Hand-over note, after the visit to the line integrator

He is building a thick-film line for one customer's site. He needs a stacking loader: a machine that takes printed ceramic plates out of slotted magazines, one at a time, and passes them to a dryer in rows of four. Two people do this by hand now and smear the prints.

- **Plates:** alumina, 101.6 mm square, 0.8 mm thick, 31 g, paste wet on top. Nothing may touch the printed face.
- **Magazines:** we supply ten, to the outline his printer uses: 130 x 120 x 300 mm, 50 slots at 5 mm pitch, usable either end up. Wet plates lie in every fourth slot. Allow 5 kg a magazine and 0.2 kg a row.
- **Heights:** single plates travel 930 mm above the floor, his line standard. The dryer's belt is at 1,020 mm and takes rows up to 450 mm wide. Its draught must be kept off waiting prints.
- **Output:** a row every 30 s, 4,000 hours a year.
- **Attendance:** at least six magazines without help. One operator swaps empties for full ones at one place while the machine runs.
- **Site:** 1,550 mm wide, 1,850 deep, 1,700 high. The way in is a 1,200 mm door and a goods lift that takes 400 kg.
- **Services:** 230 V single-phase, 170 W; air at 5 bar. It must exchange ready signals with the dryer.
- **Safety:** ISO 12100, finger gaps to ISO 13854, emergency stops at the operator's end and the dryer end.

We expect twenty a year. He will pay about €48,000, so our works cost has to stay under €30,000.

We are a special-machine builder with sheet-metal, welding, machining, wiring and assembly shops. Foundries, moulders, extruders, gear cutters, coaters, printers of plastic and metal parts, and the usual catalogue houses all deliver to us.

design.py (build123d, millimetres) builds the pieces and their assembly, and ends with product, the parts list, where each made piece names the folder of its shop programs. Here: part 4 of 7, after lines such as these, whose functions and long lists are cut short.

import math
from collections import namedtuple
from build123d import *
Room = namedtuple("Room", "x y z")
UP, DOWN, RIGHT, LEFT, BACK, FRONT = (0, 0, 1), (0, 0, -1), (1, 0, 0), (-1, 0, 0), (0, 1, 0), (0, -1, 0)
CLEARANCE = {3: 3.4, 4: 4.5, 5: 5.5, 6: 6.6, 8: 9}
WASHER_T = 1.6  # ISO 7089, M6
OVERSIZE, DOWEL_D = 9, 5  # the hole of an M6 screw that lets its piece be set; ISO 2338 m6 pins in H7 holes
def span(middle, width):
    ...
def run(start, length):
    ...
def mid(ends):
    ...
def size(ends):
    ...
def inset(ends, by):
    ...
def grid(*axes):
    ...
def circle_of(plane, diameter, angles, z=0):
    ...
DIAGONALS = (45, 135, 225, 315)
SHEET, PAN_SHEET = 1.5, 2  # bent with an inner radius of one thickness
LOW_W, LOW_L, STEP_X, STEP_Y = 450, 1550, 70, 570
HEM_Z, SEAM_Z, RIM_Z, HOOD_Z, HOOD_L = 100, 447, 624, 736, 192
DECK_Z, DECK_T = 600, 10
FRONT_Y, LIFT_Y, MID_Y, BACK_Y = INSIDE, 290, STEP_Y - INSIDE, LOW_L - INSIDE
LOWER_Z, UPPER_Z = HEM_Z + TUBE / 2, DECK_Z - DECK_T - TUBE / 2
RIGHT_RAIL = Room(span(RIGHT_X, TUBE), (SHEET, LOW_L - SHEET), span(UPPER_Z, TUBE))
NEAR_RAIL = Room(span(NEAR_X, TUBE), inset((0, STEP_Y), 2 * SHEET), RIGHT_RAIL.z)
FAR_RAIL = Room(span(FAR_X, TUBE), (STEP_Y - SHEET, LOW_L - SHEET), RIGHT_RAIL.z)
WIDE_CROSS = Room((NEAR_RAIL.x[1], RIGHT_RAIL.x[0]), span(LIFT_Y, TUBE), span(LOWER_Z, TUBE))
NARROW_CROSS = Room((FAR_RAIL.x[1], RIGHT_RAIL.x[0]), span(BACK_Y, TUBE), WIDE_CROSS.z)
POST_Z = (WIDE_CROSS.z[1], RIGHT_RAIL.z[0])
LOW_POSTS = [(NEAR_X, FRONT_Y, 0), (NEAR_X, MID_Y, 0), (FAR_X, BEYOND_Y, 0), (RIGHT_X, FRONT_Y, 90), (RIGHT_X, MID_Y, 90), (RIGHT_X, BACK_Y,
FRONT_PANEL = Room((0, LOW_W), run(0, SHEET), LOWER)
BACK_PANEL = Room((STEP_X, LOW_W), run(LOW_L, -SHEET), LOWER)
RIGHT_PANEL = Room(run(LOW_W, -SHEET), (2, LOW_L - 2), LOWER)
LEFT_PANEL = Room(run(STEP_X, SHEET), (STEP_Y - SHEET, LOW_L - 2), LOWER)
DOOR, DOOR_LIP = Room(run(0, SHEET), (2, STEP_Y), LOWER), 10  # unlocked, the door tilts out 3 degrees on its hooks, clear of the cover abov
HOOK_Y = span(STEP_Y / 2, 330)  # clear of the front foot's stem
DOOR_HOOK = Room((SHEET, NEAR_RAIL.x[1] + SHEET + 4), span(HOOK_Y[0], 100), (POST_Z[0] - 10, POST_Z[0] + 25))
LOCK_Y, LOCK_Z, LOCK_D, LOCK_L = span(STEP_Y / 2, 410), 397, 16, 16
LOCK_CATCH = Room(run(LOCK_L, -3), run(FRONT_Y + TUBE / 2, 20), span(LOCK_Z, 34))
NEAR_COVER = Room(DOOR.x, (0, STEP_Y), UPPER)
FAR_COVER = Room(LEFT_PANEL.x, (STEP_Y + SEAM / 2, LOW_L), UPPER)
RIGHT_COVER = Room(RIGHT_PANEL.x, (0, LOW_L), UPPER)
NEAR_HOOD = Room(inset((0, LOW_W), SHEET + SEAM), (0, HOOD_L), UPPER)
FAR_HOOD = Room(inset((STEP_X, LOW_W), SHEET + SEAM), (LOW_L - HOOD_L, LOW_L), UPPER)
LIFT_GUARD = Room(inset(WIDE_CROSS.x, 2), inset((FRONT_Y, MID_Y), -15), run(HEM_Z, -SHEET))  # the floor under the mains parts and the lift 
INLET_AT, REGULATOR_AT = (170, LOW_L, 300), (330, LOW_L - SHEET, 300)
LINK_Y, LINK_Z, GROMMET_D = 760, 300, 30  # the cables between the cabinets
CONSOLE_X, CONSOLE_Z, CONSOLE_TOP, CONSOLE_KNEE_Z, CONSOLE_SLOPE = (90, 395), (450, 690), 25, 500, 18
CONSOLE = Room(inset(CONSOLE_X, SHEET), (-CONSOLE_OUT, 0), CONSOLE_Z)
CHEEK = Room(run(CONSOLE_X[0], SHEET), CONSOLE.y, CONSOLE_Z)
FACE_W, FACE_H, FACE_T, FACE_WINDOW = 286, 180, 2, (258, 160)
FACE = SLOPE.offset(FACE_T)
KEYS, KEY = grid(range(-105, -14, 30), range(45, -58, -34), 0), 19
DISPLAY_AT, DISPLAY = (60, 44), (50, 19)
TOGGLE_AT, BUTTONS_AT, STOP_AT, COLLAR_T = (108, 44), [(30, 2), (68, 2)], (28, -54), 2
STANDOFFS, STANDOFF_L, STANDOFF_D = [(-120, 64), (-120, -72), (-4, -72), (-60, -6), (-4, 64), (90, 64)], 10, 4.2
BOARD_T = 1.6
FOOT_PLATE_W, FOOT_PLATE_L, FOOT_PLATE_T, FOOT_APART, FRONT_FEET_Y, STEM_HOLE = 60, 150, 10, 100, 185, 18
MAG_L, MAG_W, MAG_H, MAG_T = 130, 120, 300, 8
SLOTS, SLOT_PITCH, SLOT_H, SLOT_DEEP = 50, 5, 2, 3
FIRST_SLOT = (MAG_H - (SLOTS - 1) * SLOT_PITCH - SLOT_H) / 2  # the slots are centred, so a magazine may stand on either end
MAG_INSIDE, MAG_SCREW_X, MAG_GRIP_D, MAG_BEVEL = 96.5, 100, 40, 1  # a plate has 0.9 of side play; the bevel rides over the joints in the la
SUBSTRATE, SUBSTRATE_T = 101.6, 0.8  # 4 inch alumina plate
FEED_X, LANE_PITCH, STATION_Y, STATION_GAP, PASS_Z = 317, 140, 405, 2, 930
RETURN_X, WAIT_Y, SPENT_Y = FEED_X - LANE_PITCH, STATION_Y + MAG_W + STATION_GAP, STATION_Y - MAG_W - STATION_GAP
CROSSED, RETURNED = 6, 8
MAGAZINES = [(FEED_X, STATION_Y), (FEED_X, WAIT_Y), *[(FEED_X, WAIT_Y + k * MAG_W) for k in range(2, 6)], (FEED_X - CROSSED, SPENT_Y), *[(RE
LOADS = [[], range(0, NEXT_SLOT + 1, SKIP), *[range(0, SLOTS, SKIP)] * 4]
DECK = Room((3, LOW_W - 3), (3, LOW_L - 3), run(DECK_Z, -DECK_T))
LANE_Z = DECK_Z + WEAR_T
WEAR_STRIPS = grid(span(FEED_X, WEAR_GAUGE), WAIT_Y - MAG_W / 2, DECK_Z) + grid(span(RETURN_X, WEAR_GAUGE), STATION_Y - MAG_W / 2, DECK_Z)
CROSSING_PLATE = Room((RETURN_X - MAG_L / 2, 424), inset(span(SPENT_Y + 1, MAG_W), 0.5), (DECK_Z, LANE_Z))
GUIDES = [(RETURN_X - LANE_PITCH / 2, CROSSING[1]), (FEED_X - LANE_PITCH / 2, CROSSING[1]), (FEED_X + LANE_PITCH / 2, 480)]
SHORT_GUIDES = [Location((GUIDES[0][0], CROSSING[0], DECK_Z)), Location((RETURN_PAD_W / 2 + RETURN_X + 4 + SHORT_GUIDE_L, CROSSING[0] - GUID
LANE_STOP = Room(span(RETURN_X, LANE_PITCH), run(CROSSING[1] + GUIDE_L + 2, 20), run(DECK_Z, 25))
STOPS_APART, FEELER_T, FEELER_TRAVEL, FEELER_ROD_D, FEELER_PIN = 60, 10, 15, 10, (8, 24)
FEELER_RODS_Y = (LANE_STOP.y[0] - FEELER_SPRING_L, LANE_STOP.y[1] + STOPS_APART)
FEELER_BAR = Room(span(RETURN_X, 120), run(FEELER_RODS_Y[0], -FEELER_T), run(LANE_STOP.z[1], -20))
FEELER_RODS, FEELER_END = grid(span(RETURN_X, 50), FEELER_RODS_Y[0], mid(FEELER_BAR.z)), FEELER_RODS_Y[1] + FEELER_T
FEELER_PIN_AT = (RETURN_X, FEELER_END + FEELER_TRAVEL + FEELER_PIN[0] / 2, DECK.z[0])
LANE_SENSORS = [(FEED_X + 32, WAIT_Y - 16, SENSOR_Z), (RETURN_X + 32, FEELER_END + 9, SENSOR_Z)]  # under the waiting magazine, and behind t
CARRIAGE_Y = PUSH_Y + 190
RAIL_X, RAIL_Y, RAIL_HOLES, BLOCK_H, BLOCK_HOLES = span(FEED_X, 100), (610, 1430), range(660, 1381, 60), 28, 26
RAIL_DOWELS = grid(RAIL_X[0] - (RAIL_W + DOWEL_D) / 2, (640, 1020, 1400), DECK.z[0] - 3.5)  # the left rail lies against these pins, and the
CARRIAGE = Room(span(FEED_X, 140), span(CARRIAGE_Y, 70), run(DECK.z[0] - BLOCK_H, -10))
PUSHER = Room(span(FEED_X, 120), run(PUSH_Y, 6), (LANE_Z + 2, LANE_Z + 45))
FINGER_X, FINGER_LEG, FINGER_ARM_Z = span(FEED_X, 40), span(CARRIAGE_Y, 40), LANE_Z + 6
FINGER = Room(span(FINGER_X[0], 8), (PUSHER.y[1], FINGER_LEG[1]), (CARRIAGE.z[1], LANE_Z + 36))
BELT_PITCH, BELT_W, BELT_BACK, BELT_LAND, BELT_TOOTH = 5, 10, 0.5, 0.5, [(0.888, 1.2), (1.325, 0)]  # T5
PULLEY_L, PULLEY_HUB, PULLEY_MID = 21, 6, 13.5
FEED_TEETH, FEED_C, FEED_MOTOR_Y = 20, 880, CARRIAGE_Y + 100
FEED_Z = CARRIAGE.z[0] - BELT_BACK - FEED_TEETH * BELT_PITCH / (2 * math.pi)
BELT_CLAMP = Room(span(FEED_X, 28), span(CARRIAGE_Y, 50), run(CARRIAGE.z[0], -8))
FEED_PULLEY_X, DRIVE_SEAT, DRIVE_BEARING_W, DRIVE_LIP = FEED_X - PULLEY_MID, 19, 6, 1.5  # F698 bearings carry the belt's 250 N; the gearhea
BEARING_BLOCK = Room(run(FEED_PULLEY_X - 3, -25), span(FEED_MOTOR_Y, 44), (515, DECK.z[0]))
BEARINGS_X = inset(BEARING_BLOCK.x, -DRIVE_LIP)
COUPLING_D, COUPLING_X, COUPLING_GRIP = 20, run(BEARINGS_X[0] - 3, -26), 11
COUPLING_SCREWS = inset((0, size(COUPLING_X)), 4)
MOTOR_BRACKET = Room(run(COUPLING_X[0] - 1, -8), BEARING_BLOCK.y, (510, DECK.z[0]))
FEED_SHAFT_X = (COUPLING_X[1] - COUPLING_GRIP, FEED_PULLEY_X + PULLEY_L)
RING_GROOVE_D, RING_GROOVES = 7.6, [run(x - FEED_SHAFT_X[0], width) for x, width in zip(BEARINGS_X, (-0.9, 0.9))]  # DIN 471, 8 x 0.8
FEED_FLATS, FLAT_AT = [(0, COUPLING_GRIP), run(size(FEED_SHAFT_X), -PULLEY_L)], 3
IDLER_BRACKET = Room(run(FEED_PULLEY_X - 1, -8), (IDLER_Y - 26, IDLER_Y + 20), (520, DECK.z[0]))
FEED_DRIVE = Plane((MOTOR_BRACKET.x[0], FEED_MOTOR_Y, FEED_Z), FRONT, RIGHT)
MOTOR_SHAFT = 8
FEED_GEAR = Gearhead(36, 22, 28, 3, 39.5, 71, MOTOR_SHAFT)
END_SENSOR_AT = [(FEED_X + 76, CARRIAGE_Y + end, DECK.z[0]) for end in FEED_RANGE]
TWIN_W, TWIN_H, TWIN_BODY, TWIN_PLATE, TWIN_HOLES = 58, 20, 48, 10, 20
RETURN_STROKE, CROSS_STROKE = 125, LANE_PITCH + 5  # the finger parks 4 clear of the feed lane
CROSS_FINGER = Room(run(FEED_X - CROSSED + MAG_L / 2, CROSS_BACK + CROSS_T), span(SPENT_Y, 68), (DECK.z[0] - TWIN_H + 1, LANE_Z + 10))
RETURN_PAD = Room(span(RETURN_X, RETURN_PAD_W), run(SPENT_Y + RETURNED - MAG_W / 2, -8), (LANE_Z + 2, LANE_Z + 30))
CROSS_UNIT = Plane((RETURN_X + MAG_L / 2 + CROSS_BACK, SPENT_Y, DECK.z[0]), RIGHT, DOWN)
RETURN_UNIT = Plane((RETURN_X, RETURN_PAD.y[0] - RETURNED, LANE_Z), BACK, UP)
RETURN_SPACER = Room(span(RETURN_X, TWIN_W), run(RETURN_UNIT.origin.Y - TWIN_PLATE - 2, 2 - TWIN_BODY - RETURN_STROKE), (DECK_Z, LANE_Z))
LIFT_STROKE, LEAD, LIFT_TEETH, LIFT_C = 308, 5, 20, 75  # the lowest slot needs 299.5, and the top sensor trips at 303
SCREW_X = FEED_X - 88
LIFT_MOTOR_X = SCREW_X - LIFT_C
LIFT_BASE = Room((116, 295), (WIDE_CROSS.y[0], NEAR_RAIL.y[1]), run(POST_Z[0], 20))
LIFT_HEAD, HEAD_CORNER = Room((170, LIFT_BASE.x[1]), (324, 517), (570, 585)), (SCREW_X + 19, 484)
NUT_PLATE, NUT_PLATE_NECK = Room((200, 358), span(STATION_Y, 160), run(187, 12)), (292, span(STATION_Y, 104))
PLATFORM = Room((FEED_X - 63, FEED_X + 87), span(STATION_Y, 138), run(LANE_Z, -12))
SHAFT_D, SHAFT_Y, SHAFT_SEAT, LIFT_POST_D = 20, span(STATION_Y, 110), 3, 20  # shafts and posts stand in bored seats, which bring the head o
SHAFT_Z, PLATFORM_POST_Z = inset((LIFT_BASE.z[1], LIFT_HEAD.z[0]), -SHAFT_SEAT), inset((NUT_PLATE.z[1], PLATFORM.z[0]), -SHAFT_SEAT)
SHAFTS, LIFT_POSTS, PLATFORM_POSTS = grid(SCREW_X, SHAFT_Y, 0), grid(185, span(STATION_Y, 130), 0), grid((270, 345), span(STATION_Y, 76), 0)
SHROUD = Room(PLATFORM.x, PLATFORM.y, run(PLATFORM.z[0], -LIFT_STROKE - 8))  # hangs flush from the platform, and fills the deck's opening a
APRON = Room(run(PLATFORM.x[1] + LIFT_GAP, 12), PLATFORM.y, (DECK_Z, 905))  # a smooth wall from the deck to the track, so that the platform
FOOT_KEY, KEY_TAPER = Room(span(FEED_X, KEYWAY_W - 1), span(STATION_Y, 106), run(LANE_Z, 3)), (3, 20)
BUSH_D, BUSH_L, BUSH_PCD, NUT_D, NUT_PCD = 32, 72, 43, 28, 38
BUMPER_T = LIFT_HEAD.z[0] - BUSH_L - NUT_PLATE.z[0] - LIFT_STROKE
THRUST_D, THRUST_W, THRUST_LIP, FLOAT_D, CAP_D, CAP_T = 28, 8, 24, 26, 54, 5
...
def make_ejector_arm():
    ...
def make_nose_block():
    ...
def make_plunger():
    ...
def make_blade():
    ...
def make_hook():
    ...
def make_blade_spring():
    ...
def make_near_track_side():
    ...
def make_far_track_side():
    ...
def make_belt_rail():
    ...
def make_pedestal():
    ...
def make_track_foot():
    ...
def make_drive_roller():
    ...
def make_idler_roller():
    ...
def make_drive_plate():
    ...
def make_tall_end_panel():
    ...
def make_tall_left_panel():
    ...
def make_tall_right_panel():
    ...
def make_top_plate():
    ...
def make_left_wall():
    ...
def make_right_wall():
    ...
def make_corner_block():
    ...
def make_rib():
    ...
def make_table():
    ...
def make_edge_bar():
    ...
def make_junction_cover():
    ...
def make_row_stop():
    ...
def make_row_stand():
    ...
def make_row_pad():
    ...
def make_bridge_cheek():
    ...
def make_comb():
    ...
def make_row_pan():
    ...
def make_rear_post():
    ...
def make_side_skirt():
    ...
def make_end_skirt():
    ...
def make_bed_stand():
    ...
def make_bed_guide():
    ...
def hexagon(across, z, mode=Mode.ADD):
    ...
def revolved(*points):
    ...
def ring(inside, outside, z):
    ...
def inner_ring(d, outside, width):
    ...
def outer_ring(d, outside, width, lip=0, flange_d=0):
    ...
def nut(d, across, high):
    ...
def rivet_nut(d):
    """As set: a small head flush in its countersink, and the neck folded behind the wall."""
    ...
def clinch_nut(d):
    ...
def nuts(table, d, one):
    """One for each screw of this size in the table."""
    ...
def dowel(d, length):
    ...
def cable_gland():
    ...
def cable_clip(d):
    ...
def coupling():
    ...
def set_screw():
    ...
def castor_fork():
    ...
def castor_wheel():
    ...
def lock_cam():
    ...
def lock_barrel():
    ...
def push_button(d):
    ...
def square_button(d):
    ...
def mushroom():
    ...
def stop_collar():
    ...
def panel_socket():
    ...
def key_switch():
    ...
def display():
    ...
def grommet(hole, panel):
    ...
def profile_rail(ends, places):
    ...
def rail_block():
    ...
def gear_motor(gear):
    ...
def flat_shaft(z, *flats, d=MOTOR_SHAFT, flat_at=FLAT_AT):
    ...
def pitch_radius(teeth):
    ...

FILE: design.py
def pulley(teeth, hole, hub=True):
    """T5 pulley, its hub's end on z = 0 and its set screw toward +y."""
    tip = pitch_radius(teeth) - BELT_LAND
    rim, outline = 2 * tip + 5, []
    for k in range(teeth):
        for u, depth in ((-1.7, 0), (-1, 1.7), (1, 1.7), (1.7, 0)):
            a = (k + 0.5) * 2 * math.pi / teeth + u / tip
            outline.append(((tip - depth) * math.cos(a), (tip - depth) * math.sin(a)))
    with BuildPart() as wheel:
        profile("z", (PULLEY_HUB, PULLEY_L), outline)
        round_(rim, 1.5, grid(0, 0, (PULLEY_HUB, PULLEY_L - 1.5)))
        if hub:
            round_(2 * tip - 9, PULLEY_HUB)
            bore(4, tip, [(0, 0, PULLEY_HUB / 2)], BACK)
        bore(hole, PULLEY_L)
    return wheel.part


def idler_stud():
    with BuildPart() as stud:
        lathe([(0, -1), (14, -1), (14, PULLEY_HUB - 0.1), (12, PULLEY_HUB - 0.1), (12, PULLEY_L + 0.1), (14, PULLEY_L + 0.1), (14, PULLEY_L + 2), (0, PULLEY_L + 2)])
        bore(6, 16, [(0, 0, -1)])
    return stud.part


def timing_belt(teeth, centres):
    """T5 belt round two like pulleys, the first at the origin and the second along x."""
    r = pitch_radius(teeth)

    def point(s, out):
        lap, s = divmod(s, centres + math.pi * r)
        a = max(s - centres, 0) / r
        x, y = min(s, centres) + (r + out) * math.sin(a), (r + out) * math.cos(a)
        return (centres - x, -y) if lap else (x, y)

    tooth = [(-u, d) for u, d in BELT_TOOTH[::-1]] + BELT_TOOTH
    inside = [point((k + 0.5) * BELT_PITCH + u, 0.12 - BELT_LAND - d) for k in range(teeth + 2 * centres // BELT_PITCH) for u, d in tooth]
    with BuildPart() as belt:
        with BuildSketch(Plane.XY.offset(PULLEY_MID - BELT_W / 2)):
            with Locations((centres / 2, 0)):
                SlotCenterToCenter(centres, 2 * (r + BELT_BACK))
            add(Face(Wire.make_polygon(inside[::-1])), mode=CUT)
        extrude(amount=BELT_W)
    return belt.part


def round_belt():
    r, length = ROLLER_D / 2, size(ROLLER_X)
    with BuildPart() as belt:
        with BuildLine() as path:
            Line((0, r), (length, r))
            ThreePointArc((length, r), (length + r, 0), (length, -r))
            Line((length, -r), (0, -r))
            ThreePointArc((0, -r), (-r, 0), (0, r))
        with BuildSketch(Plane((0, r, 0), z_dir=RIGHT)):
            Circle(ROUND_BELT / 2)
        sweep(path=path.wire())
    return belt.part


def flat_sensor():
    with BuildPart() as sensor:
        plate("z", Room(span(0, 12), (-12, 14), (0, 8)), 1)
        bore(3.2, 8, [(0, 8, 0)])
    return sensor.part


def barrel_sensor(d, length):
    return revolved((0, 0), (d - 1, 0), (d, -0.5), (d, -length), (0.5 * d, -length - 4), (0, -length - 4))


def fork_sensor():
    gap = inset(SLIT_PLATE.x, -2)
    x, y, _ = FORK_AT
    with BuildPart() as fork, Locations((-x, -y, 0)):
        block((x - 8, gap[1] + 3.5), span(y, 12), (0, 8))
        for prong in (run(gap[0], -5), run(gap[1], 3.5)):
            block(prong, (y, SLIT_PLATE.y[0] + 10), (0, 8))
        bore(3.2, 8, grid(span(x, 8), y, 0))
    return fork.part


def twin_body(stroke, hole):
    front = -TWIN_PLATE - 2
    with BuildPart() as body:
        plate("x", Room((-TWIN_PLATE - TWIN_BODY - stroke, front), span(0, TWIN_W), (0, TWIN_H)))
        bore(8.06, stroke + 36, grid(front, span(0, 38), TWIN_H / 2), LEFT)
        bore(hole, TWIN_H, twin_holes(stroke))
    return body.part


def twin_rods(stroke):
    with BuildPart() as rods:
        plate("x", Room((-TWIN_PLATE, 0), span(0, TWIN_W - 2), (1, TWIN_H - 1)))
        round_(8, stroke + 38, grid(-TWIN_PLATE, span(0, 38), TWIN_H / 2), LEFT)
        bore(4, TWIN_PLATE, grid(0, span(0, 16), TWIN_H / 2), LEFT)
    return rods.part


SCREW_L, SCREW_END = LIFT_HEAD.z[0] - LIFT_BASE.z[1], size(LIFT_BASE.z) + LIFT_PULLEY_GAP


def ball_screw():
    end, top = -SCREW_END - PULLEY_L, SCREW_L
    with BuildPart() as spindle:
        lathe([(0, end), (10, end), (10, -SCREW_END), (12, -SCREW_END), (12, 0), (16, 0), (16, top - 0.8), (14.4, top), (10, top), (10, top + 8), (9.6, top + 8), (9.6, top + 9.1), (10, top + 9.1), (10, top + 11), (0, top + 11)])
        block((-5, 5), (4, 5), run(end, PULLEY_L), CUT)
    return spindle.part


def ball_nut():
    with BuildPart() as part:
        lathe([(16.1, -10), (48, -10), (48, 0), (NUT_D, 0), (NUT_D, 39), (NUT_D - 2, 40), (16.1, 40)])
        for y in (run(20, 5), run(-20, -5)):
            block(span(0, 50), y, (-10, 0), CUT)
        bore(5.5, 10, circle_of(Plane.XY, NUT_PCD, (0, 180, *DIAGONALS)), DOWN)
    return part.part


def clip(inside, outside, thick, mouth):
    with BuildPart() as part:
        round_(outside, thick)
        bore(inside, thick)
        block(span(0, mouth), (0, outside), (0, thick), CUT)
    return part.part


def ball_bush():
    with BuildPart() as bush:
        lathe([(SHAFT_D + 0.04, -BUSH_L), (BUSH_D - 1, -BUSH_L), (BUSH_D, 1 - BUSH_L), (BUSH_D, 0), (54, 0), (54, 8), (SHAFT_D + 0.04, 8)])
        bore(5.5, 8, circle_of(Plane.XY, BUSH_PCD, DIAGONALS))
        bore(9, 5.1, circle_of(Plane.XY, BUSH_PCD, DIAGONALS, 8), DOWN)
    return bush.part


def stepper():
    holes = grid(span(0, STEPPER_HOLES), span(0, STEPPER_HOLES), 0)
    with BuildPart() as motor:
        plate("z", Room(span(0, STEPPER), span(0, STEPPER), (-STEPPER_L, 0)), 4)
        for x, y, _ in holes:
            plate("z", Room(span(1.2 * x, 19), span(1.2 * y, 19), (-STEPPER_L, -5)), 4, CUT)
        round_(STEPPER_PILOT, 1.6)
        bore(MOTOR_SHAFT + 0.1, STEPPER_L + 2, [(0, 0, 2)], DOWN)
        bore(5.1, 5, holes, DOWN)
        bore(3, 8, circle_of(Plane.XY, BRAKE_PCD, (0, 120, 240), -STEPPER_L))
    return motor.part


def brake_body():
    with BuildPart() as brake:
        lathe([(42, 0), (56, 0), (56, 29), (17, 29), (17, 6.1), (42, 6.1)])
        bore(3.4, 29, circle_of(Plane.XY, BRAKE_PCD, (0, 120, 240)))
    return brake.part


def brake_rotor():
    with BuildPart() as disc:
        lathe([(MOTOR_SHAFT, 0.1), (40, 0.1), (40, 6), (16, 6), (16, 12), (MOTOR_SHAFT, 12)])
        block(span(0, 8), (-5, -3), (0.1, 12))  # D bore
    return disc.part


def compact_body():
    with BuildPart() as body:
        plate("z", Room(span(0, 29), span(0, 29), (0, CLAMP_BODY)), 3)
        bore(16, 38, [(0, 0, 8)])
        bore(8.06, 14, [(0, 0, 46)])
        bore(4, 8, grid(span(0, 18), span(0, 18), 0))
    return body.part


def compact_rod():
    end = CLAMP_BODY + CLAMP_OUT
    return revolved((0, 30), (15.9, 30), (15.9, 43), (8, 43), (8, end), (4, end), (4, end - 10), (0, end - 10))


def round_cylinder():
    rear = -EJECT_STROKE - 42
    with BuildPart() as barrel:
        lathe([(0, rear - 8), (10, rear - 8), (10, rear), (15, rear), (15, rear + 11), (11.3, rear + 11), (11.3, -11), (15, -11), (15, 0), (12, 0), (12, 12), (4.06, 12), (4.06, -11), (10, -11), (10, rear + 11), (0, rear + 11)])
        round_(8, 12, grid(6, 0, (-5.5, rear + 5.5)), RIGHT)  # push-in fittings
    return barrel.part


def round_cylinder_rod():
    rear = -EJECT_STROKE - 31
    return revolved((0, rear), (9.9, rear), (9.9, -EJECT_STROKE - 11), (4, -EJECT_STROKE - 11), (4, 28), (0, 28))


def floating_joint():
    """Its stud points to -z, and the piston rod screws in at the top."""
    stud = -JOINT_STUD
    return revolved((0, stud), (4, stud), (4, 0), (7, 0), (7, 3), (JOINT_D, 3), (JOINT_D, 12), (8, 12), (8, JOINT_L), (4, JOINT_L), (4, JOINT_L - JOINT_SOCKET), (0, JOINT_L - JOINT_SOCKET))


def rodless_body():
    with BuildPart() as body, datum(RODLESS):
        for y, inward in zip(RODLESS.y, (1, -1)):
            block(RODLESS.x, run(y, inward * RODLESS_END), RODLESS.z)
        round_(RODLESS_TUBE, size(RODLESS.y), [(mid(RODLESS_SLIDER.x), RODLESS.y[0], mid(RODLESS.z))], BACK)
        clear("Rodless screw")
    return body.part


def rodless_slider():
    with BuildPart() as slider, datum(RODLESS_SLIDER):
        plate("y", RODLESS_SLIDER, 1)
        bore(RODLESS_TUBE + 0.06, size(RODLESS_SLIDER.y), [(mid(RODLESS_SLIDER.x), RODLESS_SLIDER.y[0], mid(RODLESS.z))], BACK)
        tap("Slider screw", through=2)
    return slider.part


RACK, JAW_NECK = Room(run(PINION_D / 2 + 0.05, 10), (-14, 20), (10, 16)), Room((6, 12), (2, 20), (5, 10))


def gripper_body():
    with BuildPart() as body:
        plate("z", GRIPPER)
        for turn in (0, 180):
            with Locations(Rot(0, 0, turn)):
                for way in (RACK, JAW_NECK):
                    block(inset(way.x, -0.05), (way.y[0], way.y[1] + JAW_STROKE), inset(way.z, -0.05), CUT)
        bore(PINION_D + 0.06, RACK.z[1] + 0.05)
        bore(4, 11, GRIPPER_HOLES, BACK)
        round_(8, 10, grid(GRIPPER.x[0], span(0, 20), 17), LEFT)  # push-in fittings
    return body.part


def gripper_jaw():
    with BuildPart() as jaw:
        block(span(0, 30), JAW_NECK.y, (0, GRIPPER.z[0] - 0.1))
        block(*JAW_NECK)
        block(*RACK)
        bore(3, 5.6, JAW_HOLES)
    return jaw.part


def valve_island():
    with BuildPart() as island, datum(ISLAND):
        block(*ISLAND)
        for x in ISLAND_XS[:-1]:
            plate("z", Room(span(x, 15), inset(ISLAND.y, 2), run(ISLAND.z[1], 14)))
        bore(5, 5, ISLAND_PORTS, BACK)
        bore(6, 3, grid(ISLAND_XS[:-1], ISLAND.y[1], inset(ISLAND.z, 6)), FRONT)  # sunk needles set each cylinder's speed, each way
        bore(G_EIGHTH, 7, [ELBOW_AT], BACK)
        bore(G_EIGHTH, 7, THROTTLES, DOWN)
        tap("Island screw", through=2)
    return island.part


def push_in_fitting():
    with BuildPart() as fitting:
        lathe([(0, -4), (5, -4), (5, 0), (7.6, 0), (7.6, 11), (6, 11), (6, 12), (8, 12), (8, 13), (0, 13)])
        hexagon(8, (0, 5))
    return fitting.part


def push_in_elbow():
    with BuildPart() as elbow:
        lathe([(0, -6), (G_EIGHTH, -6), (G_EIGHTH, 0), (12, 0), (12, 21), (9, 23), (0, 23)])
        hexagon(13, (0, 5))
        round_(14, 20, [(0, 0, 14)], RIGHT)
    return elbow.part


def exhaust_throttle():
    with BuildPart() as throttle:
        lathe([(0, -6), (G_EIGHTH, -6), (G_EIGHTH, 0), (13, 0), (13, 28), (5, 30), (5, 37), (8, 37), (8, 42), (0, 42)])
        hexagon(14, (0, 6))
    return throttle.part


def tail_roller():
    return ring(TAIL_AXLE + 0.06, TAIL_D, span(0, ROLLER_FACE))


def tail_axle():
    ends = span(0, size(BED_SIDES))
    with BuildPart() as axle:
        round_(TAIL_AXLE, size(ends), [(0, 0, ends[0])])
        for z, way in zip(ends, (UP, DOWN)):
            round_(TAIL_AXLE + 4, (size(ends) - ROLLER_FACE) / 2 - 0.2, [(0, 0, z)], way)
            bore(6, 16, [(0, 0, z)], way)
    return axle.part


def bed_belt():
    """Round the drum, at the origin, and the tail roller; its upper run lies level."""
    tail = Vector(TAIL_Y - DRUM_Y, (DRUM_D - TAIL_D) / 2)
    slant = 2 * math.atan2(tail.Y, tail.X)
    up, along_bed, under = Vector(0, 1), Vector(1, 0), Vector(math.sin(slant), -math.cos(slant))
    with BuildPart() as belt:
        with BuildSketch(Plane.YZ):
            for thick, mode in ((BED_T, Mode.ADD), (0, CUT)):
                a, b = DRUM_D / 2 + thick, TAIL_D / 2 + thick
                with BuildLine():
                    Line(up * a, tail + up * b)
                    ThreePointArc(tail + up * b, tail + along_bed * b, tail + under * b)
                    Line(tail + under * b, under * a)
                    ThreePointArc(under * a, -along_bed * a, up * a)
                make_face(mode=mode)
        extrude(amount=size(BED_X) / 2, both=True)
    return belt.part


def cased(room, name, trimmers=()):
    with BuildPart() as case, datum(room):
        block(*room)
        chamfer(case.edges(), 1.5)
        for at in trimmers:
            bore(9, 6, [at], BACK)
        clear(name)
    return case.part


def pan_unit(name):
    """A unit on two ears, with a row of terminals along its top and bottom."""
    _, _, wide, high, deep = UNITS[name]
    with BuildPart() as unit:
        plate("z", Room(span(0, wide), span(0, high + 22), (0, UNIT_EAR)))
        block(span(0, wide), span(0, high), (0, 0.7 * deep))
        block(span(0, wide), span(0, 0.6 * high), (0, deep))
        bore(4.5, UNIT_EAR, grid(0, span(0, high + 12), 0))
        bore(5, 4, grid([k * 9 - wide / 2 + 9 for k in range(wide // 9 - 1)], span(0, 0.8 * high), 0.7 * deep), DOWN)
    return unit.part


def power_supply():
    with BuildPart() as supply:
        block(span(0, 159), span(0, 97), (0, 30))
        block(run(-79.5, 17), span(0, 70), (17, 27), CUT)  # the terminals lie under a cover
        bore(3, 4, grid(span(0, 117), span(0, 77), 0))
        bore(5, 1, grid(range(-48, 70, 12), range(-36, 37, 12), 30), DOWN)
    return supply.part


def mains_inlet():
    with BuildPart() as inlet:
        plate("z", Room(span(0, 50), span(0, 56), (0, 3)), 6)
        plate("z", Room(span(0, 27), span(0, 47), (-24, 0)), 1)
        block(span(0, 23), (-21, -4), (-14, 3), CUT)
        block(span(0, 19), (4, 18), (3, 7))
        bore(3.4, 3, grid(span(0, 40), 0, 0))
    return inlet.part


def regulator():
    with BuildPart() as unit:
        plate("y", Room(span(0, 40), (-40, 70), (-40, 0)), 3)
        round_(32, 50, [(0, -40, -20)], FRONT)
        round_(28, 30, [(0, 70, -20)], BACK)
        round_(15, 8)
        round_(28, 6, [(0, 50, 0)])
        bore(11.5, 12, [(0, 0, 8)], DOWN)  # G1/4 inlet
        bore(4, 10, grid(span(0, 28), 22, 0), DOWN)
    return unit.part


def terminal_strip():
    with BuildPart() as strip:
        block(span(0, 122), span(0, 24), (0, 4))
        block(span(0, 96), span(0, 24), (0, 20))
        bore(4.5, 4, grid(span(0, 110), 0, 0))
        bore(5, 5, grid(range(-40, 41, 10), span(0, 12), 20), DOWN)
    return strip.part


def earth_tag():
    with BuildPart() as tag:
        round_(8, TAG_T)
        block((0, 16), span(0, 4), (0, TAG_T))
        block((9, 16), span(0, 4), (0, 4))
        bore(4.3, TAG_T)
    return tag.part


def mast_plug():
    with BuildPart() as plug:
        plate("z", Room(span(0, 30), span(0, 30), (0, 4)), 3)
        plate("z", Room(span(0, 30 - 2 * MAST_WALL), span(0, 30 - 2 * MAST_WALL), (-12, 0)), 1)
    return plug.part


def substrate():
    with BuildPart() as work:
        block(span(0, SUBSTRATE), span(0, SUBSTRATE), (0, SUBSTRATE_T))
    return work.part


def facing(point, way, x=None):
    return Plane(origin=point, x_dir=x, z_dir=way).location


if __name__ == "__main__":
    DROP = LOWER_Z - UPPER_Z
    right_rail, near_rail, far_rail, wide_cross, narrow_cross = make_right_rail(), make_near_rail(), make_far_rail(), make_wide_cross(), make_narrow_cross()
    low_post, tall_rail, tall_cross, tall_post, foot_plate, tie_plate = make_low_post(), make_tall_rail(), make_tall_cross(), make_tall_post(), make_foot_plate(), make_tie_plate()
    cheek, guide_bar, finger, lift_post, guide_shaft, pull_rod, cone = make_console_cheek(), make_guide_bar(), make_finger(), make_lift_post(), make_guide_shaft(), make_pull_rod(), make_cone()
    magazine_side, magazine_end, beam_post, ejector_rod, belt_rail = make_magazine_side(), make_magazine_end(), make_beam_post(), make_ejector_rod(), make_belt_rail()
    pedestal, track_foot, tall_end, rear_post, side_skirt, end_skirt = make_pedestal(), make_track_foot(), make_tall_end_panel(), make_rear_post(), make_side_skirt(), make_end_skirt()
    platform_post, wear_strip, lock_catch, pin, long_pin = make_platform_post(), make_wear_strip(), make_lock_catch(), dowel(DOWEL_D, 12), dowel(DOWEL_D, 16)
    door_hook, short_guide, bumper = make_door_hook(), make_short_guide(), ring(SHAFT_D - 0.5, BUSH_D, (0, BUMPER_T))
    foot_pad, castor_plate, lane_stop, feeler_bar, feeler_rod, feeler_spring = make_foot_pad(), make_castor_plate(), make_lane_stop(), make_feeler_bar(), make_feeler_rod(), make_feeler_spring()
    controller, row_pad, bridge_cheek, comb, bed_stand, bed_guide = make_controller_board(), make_row_pad(), make_bridge_cheek(), make_comb(), make_bed_stand(), make_bed_guide()
    slide_rail, jaw, fitting, throttle, stop_button, wide_pulley = profile_rail(SLIDE_RAIL_Y, SLIDE_RAIL_HOLES), gripper_jaw(), push_in_fitting(), exhaust_throttle(), mushroom(), pulley(LIFT_TEETH, 10)
    drum_inner, drum_outer = inner_ring(DRUM_JOURNAL, DRUM_SEAT, DRUM_BEARING_W), outer_ring(DRUM_JOURNAL, DRUM_SEAT, DRUM_BEARING_W, DRIVE_LIP, 25)
    fork, wheel, foot_nut, key, work, grub = castor_fork(), castor_wheel(), nut(16, 24, 14.8), key_switch(), substrate(), set_screw()
    foot = revolved((0, 0), (60, 0), (60, 5), (28, 16), (16, 16), (16, 135), (0, 135))
    standoff, panel_nut, button, barrel, cam = ring(3, STANDOFF_D, (0, STANDOFF_L)), nut(16, 19, 3), push_button(16), lock_barrel(), lock_cam()
    rail, slider, flat, proximity, bush, cord = profile_rail(RAIL_Y, RAIL_HOLES), rail_block(), flat_sensor(), barrel_sensor(12, 45), ball_bush(), round_belt()
    large_pulley, track_wheel, contactor = pulley(FEED_TEETH, MOTOR_SHAFT), pulley(TRACK_TEETH, MOTOR_SHAFT), pan_unit("Contactor-1")
    thrust_inner, thrust_outer, roller_inner, roller_outer = inner_ring(12, THRUST_D, THRUST_W), outer_ring(12, THRUST_D, THRUST_W), inner_ring(JOURNAL_D, ROLLER_SEAT, 5), outer_ring(JOURNAL_D, ROLLER_SEAT, 5, BEARING_LIP, 18)
    drive_inner, drive_outer, shaft_ring = inner_ring(MOTOR_SHAFT, DRIVE_SEAT, DRIVE_BEARING_W), outer_ring(MOTOR_SHAFT, DRIVE_SEAT, DRIVE_BEARING_W, DRIVE_LIP, 22), clip(RING_GROOVE_D, 10.6, 0.8, 1.5)
    stud, tag, star, m4_nut, sensor_nut = revolved((0, 0), (STUD_D, 0), (STUD_D, 9.5), (3.1, 10), (0, 10)), earth_tag(), ring(4.3, 8, (0, TAG_T)), nut(4, 7, 3.2), nut(12, 17, 4)
    pull_bush, rod_bush = ring(PULL_D + 0.02, PULL_BUSH_D, (0, size(PLATFORM.z))), revolved((ROD_D + 0.02, -10), (ROD_BUSH_D, -10), (ROD_BUSH_D, 0), (20, 0), (20, 2), (ROD_D + 0.02, 2))
    buffer = revolved((0, -18), (6, -18), (6, 0), (20, 0), (20, 22), (16, 25), (0, 25))
    wall_grommet, pan_grommet, top_grommet, small_nut, gland_nut = grommet(GROMMET_D, SHEET), grommet(GROMMET_D, PAN_SHEET), grommet(GROMMET_D, size(TOP_PLATE.z)), nut(5, 8, 4.7), nut(MAINS_GLAND_D, 22, 5)

    pads = [Location((x, y, HEM_Z), (0, 0, turn)) for x, y, turn in FOOT_PLATES]
    castors = [pad * Location((-FOOT_APART / 2, 0, 0), (0, 0, 180 if pad.position.X < TALL_X[0] else 0)) for pad in pads] + [Location(p) for p in CASTOR_PLATES]
    feet = [(pad * Pos(FOOT_APART / 2, 0, 0)).position for pad in pads] + [Vector(p) for p in FOOT_PADS]
    keypad, board_top, box_face = FACE.location, -STANDOFF_L, [facing((BOX_X, POST_BOX.y[0], z), FRONT) for z in BOX_Z]
    locks = [facing((0, y, LOCK_Z), LEFT, way) for y, way in zip(LOCK_Y, (FRONT, BACK))]
    feed_pulley, feed_coupling, feed_shaft = [FEED_DRIVE.location * Pos(0, 0, x - MOTOR_BRACKET.x[0]) for x in (FEED_PULLEY_X, COUPLING_X[0], FEED_SHAFT_X[0])]
    drive_seats = [facing((x, FEED_MOTOR_Y, FEED_Z), way) for x, way in zip(BEARINGS_X, (RIGHT, LEFT))]
    lift_pulley, track_pulley = LIFT_DRIVE.location * Pos(0, 0, LIFT_PULLEY_GAP), TRACK_DRIVE.location * Pos(0, 0, TRACK_PULLEY_GAP)
    screw_pulley, roller_pulley = lift_pulley * Pos(LIFT_C, 0, 0), track_pulley * Pos(TRACK_C, 0, 0)
    grubs = [hub * facing((0, flat_at + 5, PULLEY_HUB / 2), BACK) for hub, flat_at in ((feed_pulley, FLAT_AT), (lift_pulley, FLAT_AT), (screw_pulley, 4), (track_pulley, FLAT_AT), (roller_pulley, FLAT_AT))]
    grubs += [feed_coupling * facing((0, FLAT_AT + 5, z), BACK) for z in COUPLING_SCREWS]
    bed_pulley = BED_DRIVE.location * Pos(0, 0, TRACK_PULLEY_GAP)
    drum_pulley = bed_pulley * Pos(BED_C, 0, 0)
    grubs += [hub * facing((0, flat_at + 5, PULLEY_HUB / 2), BACK) for hub, flat_at in ((bed_pulley, BED_FLAT_AT), (drum_pulley, DRUM_FLAT_AT))]
    drum_seats = [facing((x, *DRUM_AT[1:]), way) for x, way in zip(inset(BED_SIDES, DRIVE_LIP), (LEFT, RIGHT))]
    slide_faces = [facing((x, 0, SLIDE_Z), way, across) for x, way, across in zip(SLIDE_X, (LEFT, RIGHT), (UP, DOWN))]
    boards = [on_pan(*BOARD_AT).location, ROW_BOARD.location]
    spindle = Location((SCREW_X, STATION_Y, LIFT_BASE.z[1]))
    brake = Location((LIFT_MOTOR_X, STATION_Y, LIFT_BASE.z[0] + STEPPER_L))
    clamp = facing((CLAMP_X, STATION_Y, PLATFORM.z[0]), DOWN, RIGHT)
    nose = facing((NOSE_BLOCK.x[1], EJECT_Y, ROD_Z), LEFT, FRONT)

    roller_seats = [facing((x, y, ROLLER_Z), way) for x in ROLLER_X for y, way in zip(inset(TRACK_Y, BEARING_LIP), (FRONT, BACK))]
    table_middle = (mid(TALL_X), mid(REAR_TOP.y))

    assembly = Compound(children=[
        *[shifted(RIGHT_RAIL, z=z) * right_rail for z in (DROP, 0)],  # Right rail
        *[shifted(NEAR_RAIL, z=z) * near_rail for z in (DROP, 0)],  # Near rail
        *[shifted(FAR_RAIL, z=z) * far_rail for z in (DROP, 0)],  # Far rail
        *[shifted(WIDE_CROSS, y=y - LIFT_Y, z=z) * wide_cross for y, z in ((FRONT_Y, 0), (LIFT_Y, 0), (MID_Y, 0), (FRONT_Y, -DROP), (MID_Y, -DROP))],  # Wide cross
        *[shifted(NARROW_CROSS, z=z) * narrow_cross for z in (0, -DROP)],  # Narrow cross
        *[Location((x, y, POST_Z[0]), (0, 0, turn)) * low_post for x, y, turn in LOW_POSTS],  # Low post
        *[shifted(TALL_RAIL, x=x, z=z) * tall_rail for z in (-size(TALL_ZS), 0) for x in (0, size(TALL_XS))],  # Tall rail
        *[shifted(TALL_CROSS, y=y, z=z) * tall_cross for z, ys in ((-size(TALL_ZS), (0, 1)), (0, (0, 0.5, 1))) for y in (k * size(TALL_YS) for k in ys)],  # Tall cross
        *[shifted(TALL_POST, x=x, y=y) * tall_post for x in (0, size(TALL_XS)) for y in (0, size(TALL_YS))],  # Tall post
        *[pad * foot_plate for pad in pads],  # Foot plate
        *[Location(p) * foot_pad for p in FOOT_PADS],  # Foot pad
        *[Location(p) * castor_plate for p in CASTOR_PLATES],  # Castor plate
        *[shifted(TIE_PLATE, y=y) * tie_plate for y in (0, size(TIE_Y))],  # Tie plate
        corner(UPPER_TIE) * make_upper_tie(),  # Upper tie-1
        *[Location((x, y, z - deep)) * long_pin for (x, y, z), deep in zip(TIE_DOWELS, (8, size(TOP_PLATE.z)))],  # Tie dowel
        *[place * fork for place in castors],  # Castor fork
        *[place * wheel for place in castors],  # Castor wheel
        *[Location((p.X, p.Y, 0)) * foot for p in feet],  # Levelling foot
        *[facing(p, DOWN) * foot_nut for p in feet],  # Foot nut
        *nuts(RIVETED, 5, rivet_nut(5)),  # Panel rivet nut
        *nuts(RIVETED, 6, rivet_nut(6)),  # Frame rivet nut
        *nuts(CLINCHED, 3, clinch_nut(3)),  # Small clinch nut
        *nuts(CLINCHED, 4, clinch_nut(4)),  # Clinch nut
        *nuts(WASHERED, 6, ring(6.4, 12, (0, WASHER_T))),  # Washer
        *nuts(LARGE_WASHERED, 6, ring(6.4, 18, (0, WASHER_T))),  # Large washer
        corner(LIFT_GUARD) * make_lift_guard(),  # Lift guard-1
        corner(FRONT_PANEL) * make_front_panel(),  # Front panel-1
        corner(BACK_PANEL) * make_back_panel(),  # Back panel-1
        corner(RIGHT_PANEL) * make_right_panel(),  # Right panel-1
        corner(LEFT_PANEL) * make_left_panel(),  # Left panel-1
        corner(DOOR) * make_door(),  # Door-1
        *[shifted(DOOR_HOOK, y=y) * door_hook for y in (0, size(HOOK_Y))],  # Door hook
        *[place * barrel for place in locks],  # Lock barrel
        *[place * cam for place in locks],  # Lock cam
        *[place * lock_catch for place in (corner(LOCK_CATCH), shifted(LOCK_CATCH, y=STEP_Y - sum(LOCK_CATCH.y)))],  # Lock catch
        corner(NEAR_COVER) * make_near_cover(),  # Near cover-1
        corner(FAR_COVER) * make_far_cover(),  # Far cover-1
        corner(RIGHT_COVER) * make_right_cover(),  # Right cover-1
        corner(NEAR_HOOD) * make_near_hood(),  # Near hood-1
        corner(FAR_HOOD) * make_far_hood(),  # Far hood-1
        corner(CONSOLE) * make_console(),  # Console-1
        *[shifted(CHEEK, x=x) * cheek for x in (0, size(CONSOLE_X) - SHEET)],  # Console cheek
        keypad * make_face_plate(),  # Face plate-1
        keypad * make_key_frame(),  # Key frame-1
        *[keypad * Location((x, y, 0), (180, 0, 0)) * standoff for x, y in STANDOFFS],  # Key standoff
        keypad * Pos(0, 0, board_top - BOARD_T) * make_key_board(),  # Key board-1
        *[keypad * Pos(x, y, board_top) * key for x, y, _ in KEYS],  # Key
        keypad * Pos(*DISPLAY_AT, board_top) * display(),  # Display-1
        *[place * button for place in [keypad * Pos(*p) for p in BUTTONS_AT] + box_face[1:]],  # Push button
        keypad * Pos(*TOGGLE_AT) * square_button(12),  # Power button-1
        keypad * Pos(*STOP_AT) * stop_collar(),  # Stop collar-1
        keypad * Pos(*STOP_AT, COLLAR_T) * stop_button,  # Stop button-1
        box_face[0] * stop_button,  # Stop button-2
        *[place * panel_nut for place in [keypad * Pos(*p, -FACE_T - 3) for p in (*BUTTONS_AT, STOP_AT)] + [p * Pos(0, 0, -SHEET - 3) for p in box_face]],  # Panel nut
        keypad * Pos(*TOGGLE_AT, -FACE_T - 3) * nut(12, 14, 3),  # Small panel nut-1
        corner(PAN) * make_electrical_pan(),  # Electrical pan-1
        *[place * Pos(x, y, -PAN_SHEET) * standoff for place in boards for x, y, _ in BOARD_HOLES],  # Board standoff
        *[place * Pos(0, 0, STANDOFF_L - PAN_SHEET) * controller for place in boards],  # Controller board
        corner(ROW_PAN) * make_row_pan(),  # Row pan-1
        on_pan(*SUPPLY_AT).location * power_supply(),  # Power supply-1
        on_pan(*UNITS["Mains filter"][:2]).location * pan_unit("Mains filter"),  # Mains filter-1
        on_pan(*UNITS["Breaker"][:2]).location * pan_unit("Breaker"),  # Breaker-1
        *[on_pan(*UNITS[name][:2]).location * contactor for name in ("Contactor-1", "Contactor-2")],  # Contactor
        on_pan(*UNITS["Safety relay"][:2]).location * pan_unit("Safety relay"),  # Safety relay-1
        on_pan(*UNITS["Dump valve"][:2]).location * pan_unit("Dump valve"),  # Dump valve-1
        on_pan(*UNITS["Terminal block"][:2]).location * pan_unit("Terminal block"),  # Terminal block-1
        on_pan(*UNITS["Stepper driver"][:2]).location * pan_unit("Stepper driver"),  # Stepper driver-1
        on_pan(*UNITS["Valve manifold"][:2]).location * pan_unit("Valve manifold"),  # Valve manifold-1
        *[facing((PAN_X, y, z), RIGHT) * pan_grommet for y, z in PAN_HOLES],  # Pan grommet
        *[facing((x, LINK_Y, LINK_Z), RIGHT) * wall_grommet for x in (RIGHT_PANEL.x[0], TALL_X[0])],  # Wall grommet
        *[face.offset(-sheet).location * stud for face, sheet in EARTHS.values()],  # Earth stud
        *[face.location * star for face, _ in EARTHS.values()],  # Earth washer
        *[face.offset(TAG_T).location * tag for face, _ in EARTHS.values()],  # Earth tag
        *[face.offset(2 * TAG_T).location * m4_nut for face, _ in EARTHS.values()],  # Earth nut
        facing((PAN.x[1], *MAINS_WAY), RIGHT) * cable_gland(),  # Mains gland-1
        *[facing(p, LEFT) * gland_nut for p in ((PAN_X, *MAINS_WAY), (DRYER_SOCKET_AT[0] - SHEET, *DRYER_SOCKET_AT[1:]))],  # Gland nut
        facing(INLET_AT, BACK, LEFT) * mains_inlet(),  # Mains inlet-1
        facing(REGULATOR_AT, BACK, LEFT) * regulator(),  # Filter regulator-1
        corner(DECK) * make_deck(),  # Deck-1
        *[Location(p) * wear_strip for p in WEAR_STRIPS],  # Wear strip
        corner(CROSSING_PLATE) * make_crossing_plate(),  # Crossing plate-1
        corner(APRON) * make_apron(),  # Apron-1
        *[Location((x, y, DECK_Z)) * guide_bar for x, y in GUIDES],  # Guide bar
        *[place * short_guide for place in SHORT_GUIDES],  # Short guide
        *[shifted(LANE_STOP, y=y) * lane_stop for y in (0, STOPS_APART)],  # Lane stop
        *[place * feeler_bar for place in (corner(FEELER_BAR), turned(FEELER_BAR, RETURN_X, mid(FEELER_RODS_Y)))],  # Feeler bar
        *[facing(p, BACK) * feeler_rod for p in FEELER_RODS],  # Feeler rod
        *[facing(p, BACK) * feeler_spring for p in FEELER_RODS],  # Feeler spring
        Location(FEELER_PIN_AT) * dowel(*FEELER_PIN),  # Feeler pin-1
        *[Location(p) * proximity for p in (*LANE_SENSORS, STATION_SENSOR_AT)],  # Barrel sensor
        Location(HOME_AT) * proximity,  # Home sensor-1
        *[facing(p, way) * sensor_nut for p, way in (*[(p, DOWN) for p in at_height(LANE_SENSORS, DECK.z[0])], ((*HOME_AT[:2], LIFT_BASE.z[1]), UP), ((*STATION_SENSOR_AT[:2], PLATFORM.z[0]), DOWN), ((*HEAD_SENSOR_AT[:2], TABLE.z[1]), UP))],  # Sensor nut
        Location(GAP_SENSOR_AT) * barrel_sensor(8, 35),  # Gap sensor-1
        facing((*GAP_SENSOR_AT[:2], PLATFORM.z[0]), DOWN, BACK) * nut(8, 13, 4),  # Gap sensor nut-1
        *[Location(p) * pin for p in RAIL_DOWELS],  # Rail dowel
        *[Location((x, RAIL_Y[0], DECK.z[0])) * rail for x in RAIL_X],  # Feed rail
        *[Location((x, CARRIAGE_Y, DECK.z[0])) * slider for x in RAIL_X],  # Rail block
        corner(CARRIAGE) * make_carriage(),  # Carriage-1
        *[shifted(FINGER, x=x) * finger for x in (0, size(FINGER_X))],  # Finger
        corner(PUSHER) * make_pusher(),  # Pusher-1
        corner(BELT_CLAMP) * make_belt_clamp(),  # Belt clamp-1
        corner(MOTOR_BRACKET) * make_motor_bracket(),  # Motor bracket-1
        corner(IDLER_BRACKET) * make_idler_bracket(),  # Idler bracket-1
        corner(BEARING_BLOCK) * make_bearing_block(),  # Bearing block-1
        *[place * drive_inner for place in drive_seats],  # Drive inner ring
        *[place * drive_outer for place in drive_seats],  # Drive outer ring
        *[place * Pos(0, 0, -0.8) * shaft_ring for place in drive_seats],  # Shaft circlip
        feed_shaft * make_feed_shaft(),  # Feed shaft-1
        feed_coupling * coupling(),  # Coupling-1
        FEED_DRIVE.location * gear_motor(FEED_GEAR),  # Feed motor-1
        FEED_DRIVE.location * flat_shaft((-10, 20), (5, 20)),  # Feed motor shaft-1
        *[place * large_pulley for place in (feed_pulley, lift_pulley)],  # Motor pulley
        feed_pulley * Pos(FEED_C, 0, 0) * pulley(FEED_TEETH, 12.06, False),  # Feed idler-1
        feed_pulley * Pos(FEED_C, 0, 0) * idler_stud(),  # Idler stud-1
        feed_pulley * timing_belt(FEED_TEETH, FEED_C),  # Feed belt-1
        *[place * grub for place in grubs],  # Set screw
        *[Location((x, y, z - 8)) * flat for x, y, z in END_SENSOR_AT],  # End sensor
        Location(TOP_SENSOR_AT) * flat,  # Top sensor-1
        CROSS_UNIT.location * twin_body(CROSS_STROKE, CLEARANCE[4]),  # Cross cylinder-1
        CROSS_UNIT.location * Pos(LANE_PITCH - CROSSED, 0, 0) * twin_rods(CROSS_STROKE),  # Cross rods-1
        corner(CROSS_FINGER) * make_cross_finger(),  # Cross finger-1
        corner(RETURN_SPACER) * make_return_spacer(),  # Return spacer-1
        RETURN_UNIT.location * twin_body(RETURN_STROKE, 4),  # Return cylinder-1
        RETURN_UNIT.location * Pos(RETURNED, 0, 0) * twin_rods(RETURN_STROKE),  # Return rods-1
        corner(RETURN_PAD) * make_return_pad(),  # Return pad-1
        corner(LIFT_BASE) * make_lift_base(),  # Lift base-1
        corner(LIFT_HEAD) * make_lift_head(),  # Lift head-1
        *[Location(p) * lift_post for p in at_height(LIFT_POSTS, SHAFT_Z[0])],  # Lift post
        spindle * make_bearing_cap(),  # Bearing cap-1
        *[spindle * Pos(0, 0, -k * THRUST_W) * thrust_inner for k in (2, 1)],  # Thrust inner ring
        *[spindle * Pos(0, 0, -k * THRUST_W) * thrust_outer for k in (2, 1)],  # Thrust outer ring
        spindle * Pos(0, 0, SCREW_L) * inner_ring(10, FLOAT_D, 8),  # Floating inner ring-1
        spindle * Pos(0, 0, SCREW_L) * outer_ring(10, FLOAT_D, 8),  # Floating outer ring-1
        spindle * Pos(0, 0, SCREW_L + 8) * clip(9.6, 13.5, 1, 2),  # Circlip-1
        spindle * ring(12, 21, run(-2 * THRUST_W, -12)),  # Lock nut-1
        spindle * Rot(0, 0, 180) * ball_screw(),  # Ball screw-1
        Location((SCREW_X, STATION_Y, NUT_PLATE.z[0])) * ball_nut(),  # Ball nut-1
        screw_pulley * wide_pulley,  # Screw pulley-1
        lift_pulley * timing_belt(LIFT_TEETH, LIFT_C),  # Lift belt-1
        corner(STEPPER_PLATE) * make_stepper_plate(),  # Stepper plate-1
        LIFT_DRIVE.location * stepper(),  # Stepper-1
        LIFT_DRIVE.location * flat_shaft((-STEPPER_L - 15, 21), (6, 21), run(-STEPPER_L, -15)),  # Stepper shaft-1
        brake * brake_body(),  # Brake-1
        brake * brake_rotor(),  # Brake rotor-1
        corner(NUT_PLATE) * make_nut_plate(),  # Nut plate-1
        *[Location(p) * guide_shaft for p in at_height(SHAFTS, SHAFT_Z[0])],  # Guide shaft
        *[facing(p, DOWN) * bush for p in at_height(SHAFTS, NUT_PLATE.z[0])],  # Ball bush
        *[Location(p) * bumper for p in at_height(SHAFTS, LIFT_HEAD.z[0] - BUMPER_T)],  # Bumper
        *[Location(p) * platform_post for p in at_height(PLATFORM_POSTS, PLATFORM_POST_Z[0])],  # Platform post
        *[Location(p) * buffer for p in BUFFERS],  # Buffer
        corner(SLIT_PLATE) * make_slit_plate(),  # Slit plate-1
        Location(FORK_AT) * fork_sensor(),  # Slot sensor-1
        corner(PLATFORM) * make_platform(),  # Platform-1
        corner(FOOT_KEY) * make_foot_key(),  # Foot key-1
        corner(SHROUD) * make_near_shroud(),  # Near shroud-1
        corner(SHROUD) * make_far_shroud(),  # Far shroud-1
        corner(SHROUD) * make_shroud_back(),  # Shroud back-1
        *[Location((x, y, PLATFORM.z[0])) * pull_bush for x, y, _ in PULL_AT],  # Pull bush
        clamp * compact_body(),  # Clamp cylinder-1
        clamp * compact_rod(),  # Clamp piston-1
        corner(CLAMP_YOKE) * make_clamp_yoke(),  # Clamp yoke-1
        *[Location((x, y, CLAMP_YOKE.z[1])) * pull_rod for x, y, _ in PULL_AT],  # Pull rod
        corner(CLAMP_PLATE) * make_clamp_plate(),  # Clamp plate-1
        corner(CLAMP_PAD) * make_clamp_pad(),  # Clamp pad-1
        *[Location(p) * cone for p in CONES],  # Cone
        *[Location((x, y, LANE_Z + MAG_T), (0, 0, turn)) * Pos(0, MAG_INSIDE / 2, 0) * magazine_side for x, y in MAGAZINES for turn in (0, 180)],  # Magazine side
        *[Location((x, y, z), (turn, 0, 0)) * magazine_end for x, y in MAGAZINES for z, turn in ((LANE_Z + MAG_T, 180), (LANE_Z + MAG_H - MAG_T, 0))],  # Magazine end
        *[Location((x, y, LANE_Z + FIRST_SLOT + k * SLOT_PITCH)) * work for (x, y), load in zip(MAGAZINES, LOADS) for k in load],  # Substrate
        *[Location((x, STATION_Y, PASS_Z)) * work for x in ROW_XS],  # Row substrate
        *[Location(p) * work for p in BED_LOAD],  # Bed substrate
        corner(TOP_PLATE) * make_top_plate(),  # Top plate-1
        *[place * tall_end for place in (corner(TALL_END), turned(TALL_END, mid(TALL_X), mid(TALL_Y)))],  # Tall end panel
        corner(TALL_SIDE) * make_tall_left_panel(),  # Tall left panel-1
        turned(TALL_SIDE, mid(TALL_X), mid(TALL_Y)) * make_tall_right_panel(),  # Tall right panel-1
        facing(DRYER_SOCKET_AT, RIGHT) * panel_socket(),  # Dryer socket-1
        corner(BEAM) * make_beam(),  # Beam-1
        *[Location(p) * beam_post for p in BEAM_POSTS],  # Beam post
        corner(EJECT_HEAD) * make_ejector_head(),  # Ejector head-1
        *[facing((x, y, ROD_Z), way) * rod_bush for x, way in zip(EJECT_HEAD.x, (LEFT, RIGHT)) for y in ROD_Y],  # Rod bush
        *[facing((ROD_X[0], y, ROD_Z), RIGHT) * ejector_rod for y in ROD_Y],  # Ejector rod
        corner(EJECT_ARM) * make_ejector_arm(),  # Ejector arm-1
        corner(NOSE_BLOCK) * make_nose_block(),  # Nose block-1

        nose * round_cylinder(),  # Ejector cylinder-1
        nose * round_cylinder_rod(),  # Ejector piston-1
        facing((EJECT_ARM.x[1], EJECT_Y, ROD_Z), RIGHT) * floating_joint(),  # Floating joint-1
        facing((EJECT_ARM.x[1] + JOINT_L, EJECT_Y, ROD_Z), RIGHT) * m4_nut,  # Rod nut-1
        corner(VALVE) * cased(VALVE, "Valve screw"),  # Ejector valve-1
        PLUNGER_AT.location * make_plunger(),  # Plunger-1
        PLUNGER_AT.location * make_blade_spring(),  # Blade spring-1
        PLUNGER_AT.location * Pos(0, 0, PLUNGER_TAIL - 0.7) * clip(4, 9, 0.7, 3.4),  # E-clip-1
        facing((mid(EJECT_ARM.x), STATION_Y - STEM_D / 2 - 0.5, ROD_Z), BACK) * barrel_sensor(5, 25),  # Jam sensor-1
        facing((mid(EJECT_ARM.x), EJECT_ARM.y[0], ROD_Z), FRONT) * nut(5, 8, 2.5),  # Jam sensor nut-1
        corner(BLADE) * make_blade(),  # Blade-1
        corner(HOOK) * make_hook(),  # Hook-1
        corner(NEAR_SIDE) * make_near_track_side(),  # Near track side-1
        corner(FAR_SIDE) * make_far_track_side(),  # Far track side-1
        *[place * belt_rail for place in (corner(BELT_RAIL), turned(BELT_RAIL, mid(ROLLER_X), STATION_Y))],  # Belt rail
        *[shifted(PEDESTAL, x=x) * pedestal for x in (0, size(PEDESTAL_X))],  # Pedestal
        *[shifted(TRACK_FOOT, x=x) * track_foot for x in (0, size(PEDESTAL_X))],  # Track foot
        facing((ROLLER_X[0], STATION_Y, ROLLER_Z), FRONT, -TRACK_WAY) * make_drive_roller(),  # Drive roller-1
        facing((ROLLER_X[1], STATION_Y, ROLLER_Z), FRONT) * make_idler_roller(),  # Idler roller-1
        *[place * roller_inner for place in roller_seats],  # Roller inner ring
        *[place * roller_outer for place in roller_seats],  # Roller outer ring
        *[facing((ROLLER_X[0], y, ROLLER_Z), FRONT, RIGHT) * cord for y in BELT_Y],  # Round belt
        corner(DRIVE_PLATE) * make_drive_plate(),  # Drive plate-1
        TRACK_DRIVE.location * gear_motor(TRACK_GEAR),  # Track motor-1
        TRACK_DRIVE.location * flat_shaft((-10, 22), (5, 22)),  # Track motor shaft-1
        *[place * track_wheel for place in (track_pulley, roller_pulley)],  # Track pulley
        track_pulley * timing_belt(TRACK_TEETH, TRACK_C),  # Track belt-1
        *[Location((x, STATION_Y, PEDESTAL.z[1])) * flat for x in PEDESTAL_X],  # Track sensor
        corner(PLUG_BOX) * cased(PLUG_BOX, "Track box screw"),  # Plug box-1
        corner(AMPLIFIER) * cased(AMPLIFIER, "Track box screw", TRIMMERS),  # Sensor amplifier-1
        corner(JUNCTION) * make_junction_cover(),  # Junction cover-1
        Location(STRIP_AT) * terminal_strip(),  # Terminal strip-1
        Location((CLIPS[6], CLIP_Y, TALL_Z)) * cable_clip(6),  # Large cable clip-1
        Location((CLIPS[4], CLIP_Y, TALL_Z)) * cable_clip(4),  # Small cable clip-1
        corner(LEFT_WALL) * make_left_wall(),  # Left wall-1
        corner(RIGHT_WALL) * make_right_wall(),  # Right wall-1
        corner(CORNER_BLOCK) * make_corner_block(),  # Corner block-1
        corner(RIB) * make_rib(),  # Rib-1
        corner(TABLE) * make_table(),  # Table-1
        corner(EDGE_BAR) * make_edge_bar(),  # Edge bar-1
        corner(ROW_STOP) * make_row_stop(),  # Row stop-1
        corner(ROW_STAND) * make_row_stand(),  # Row stand-1
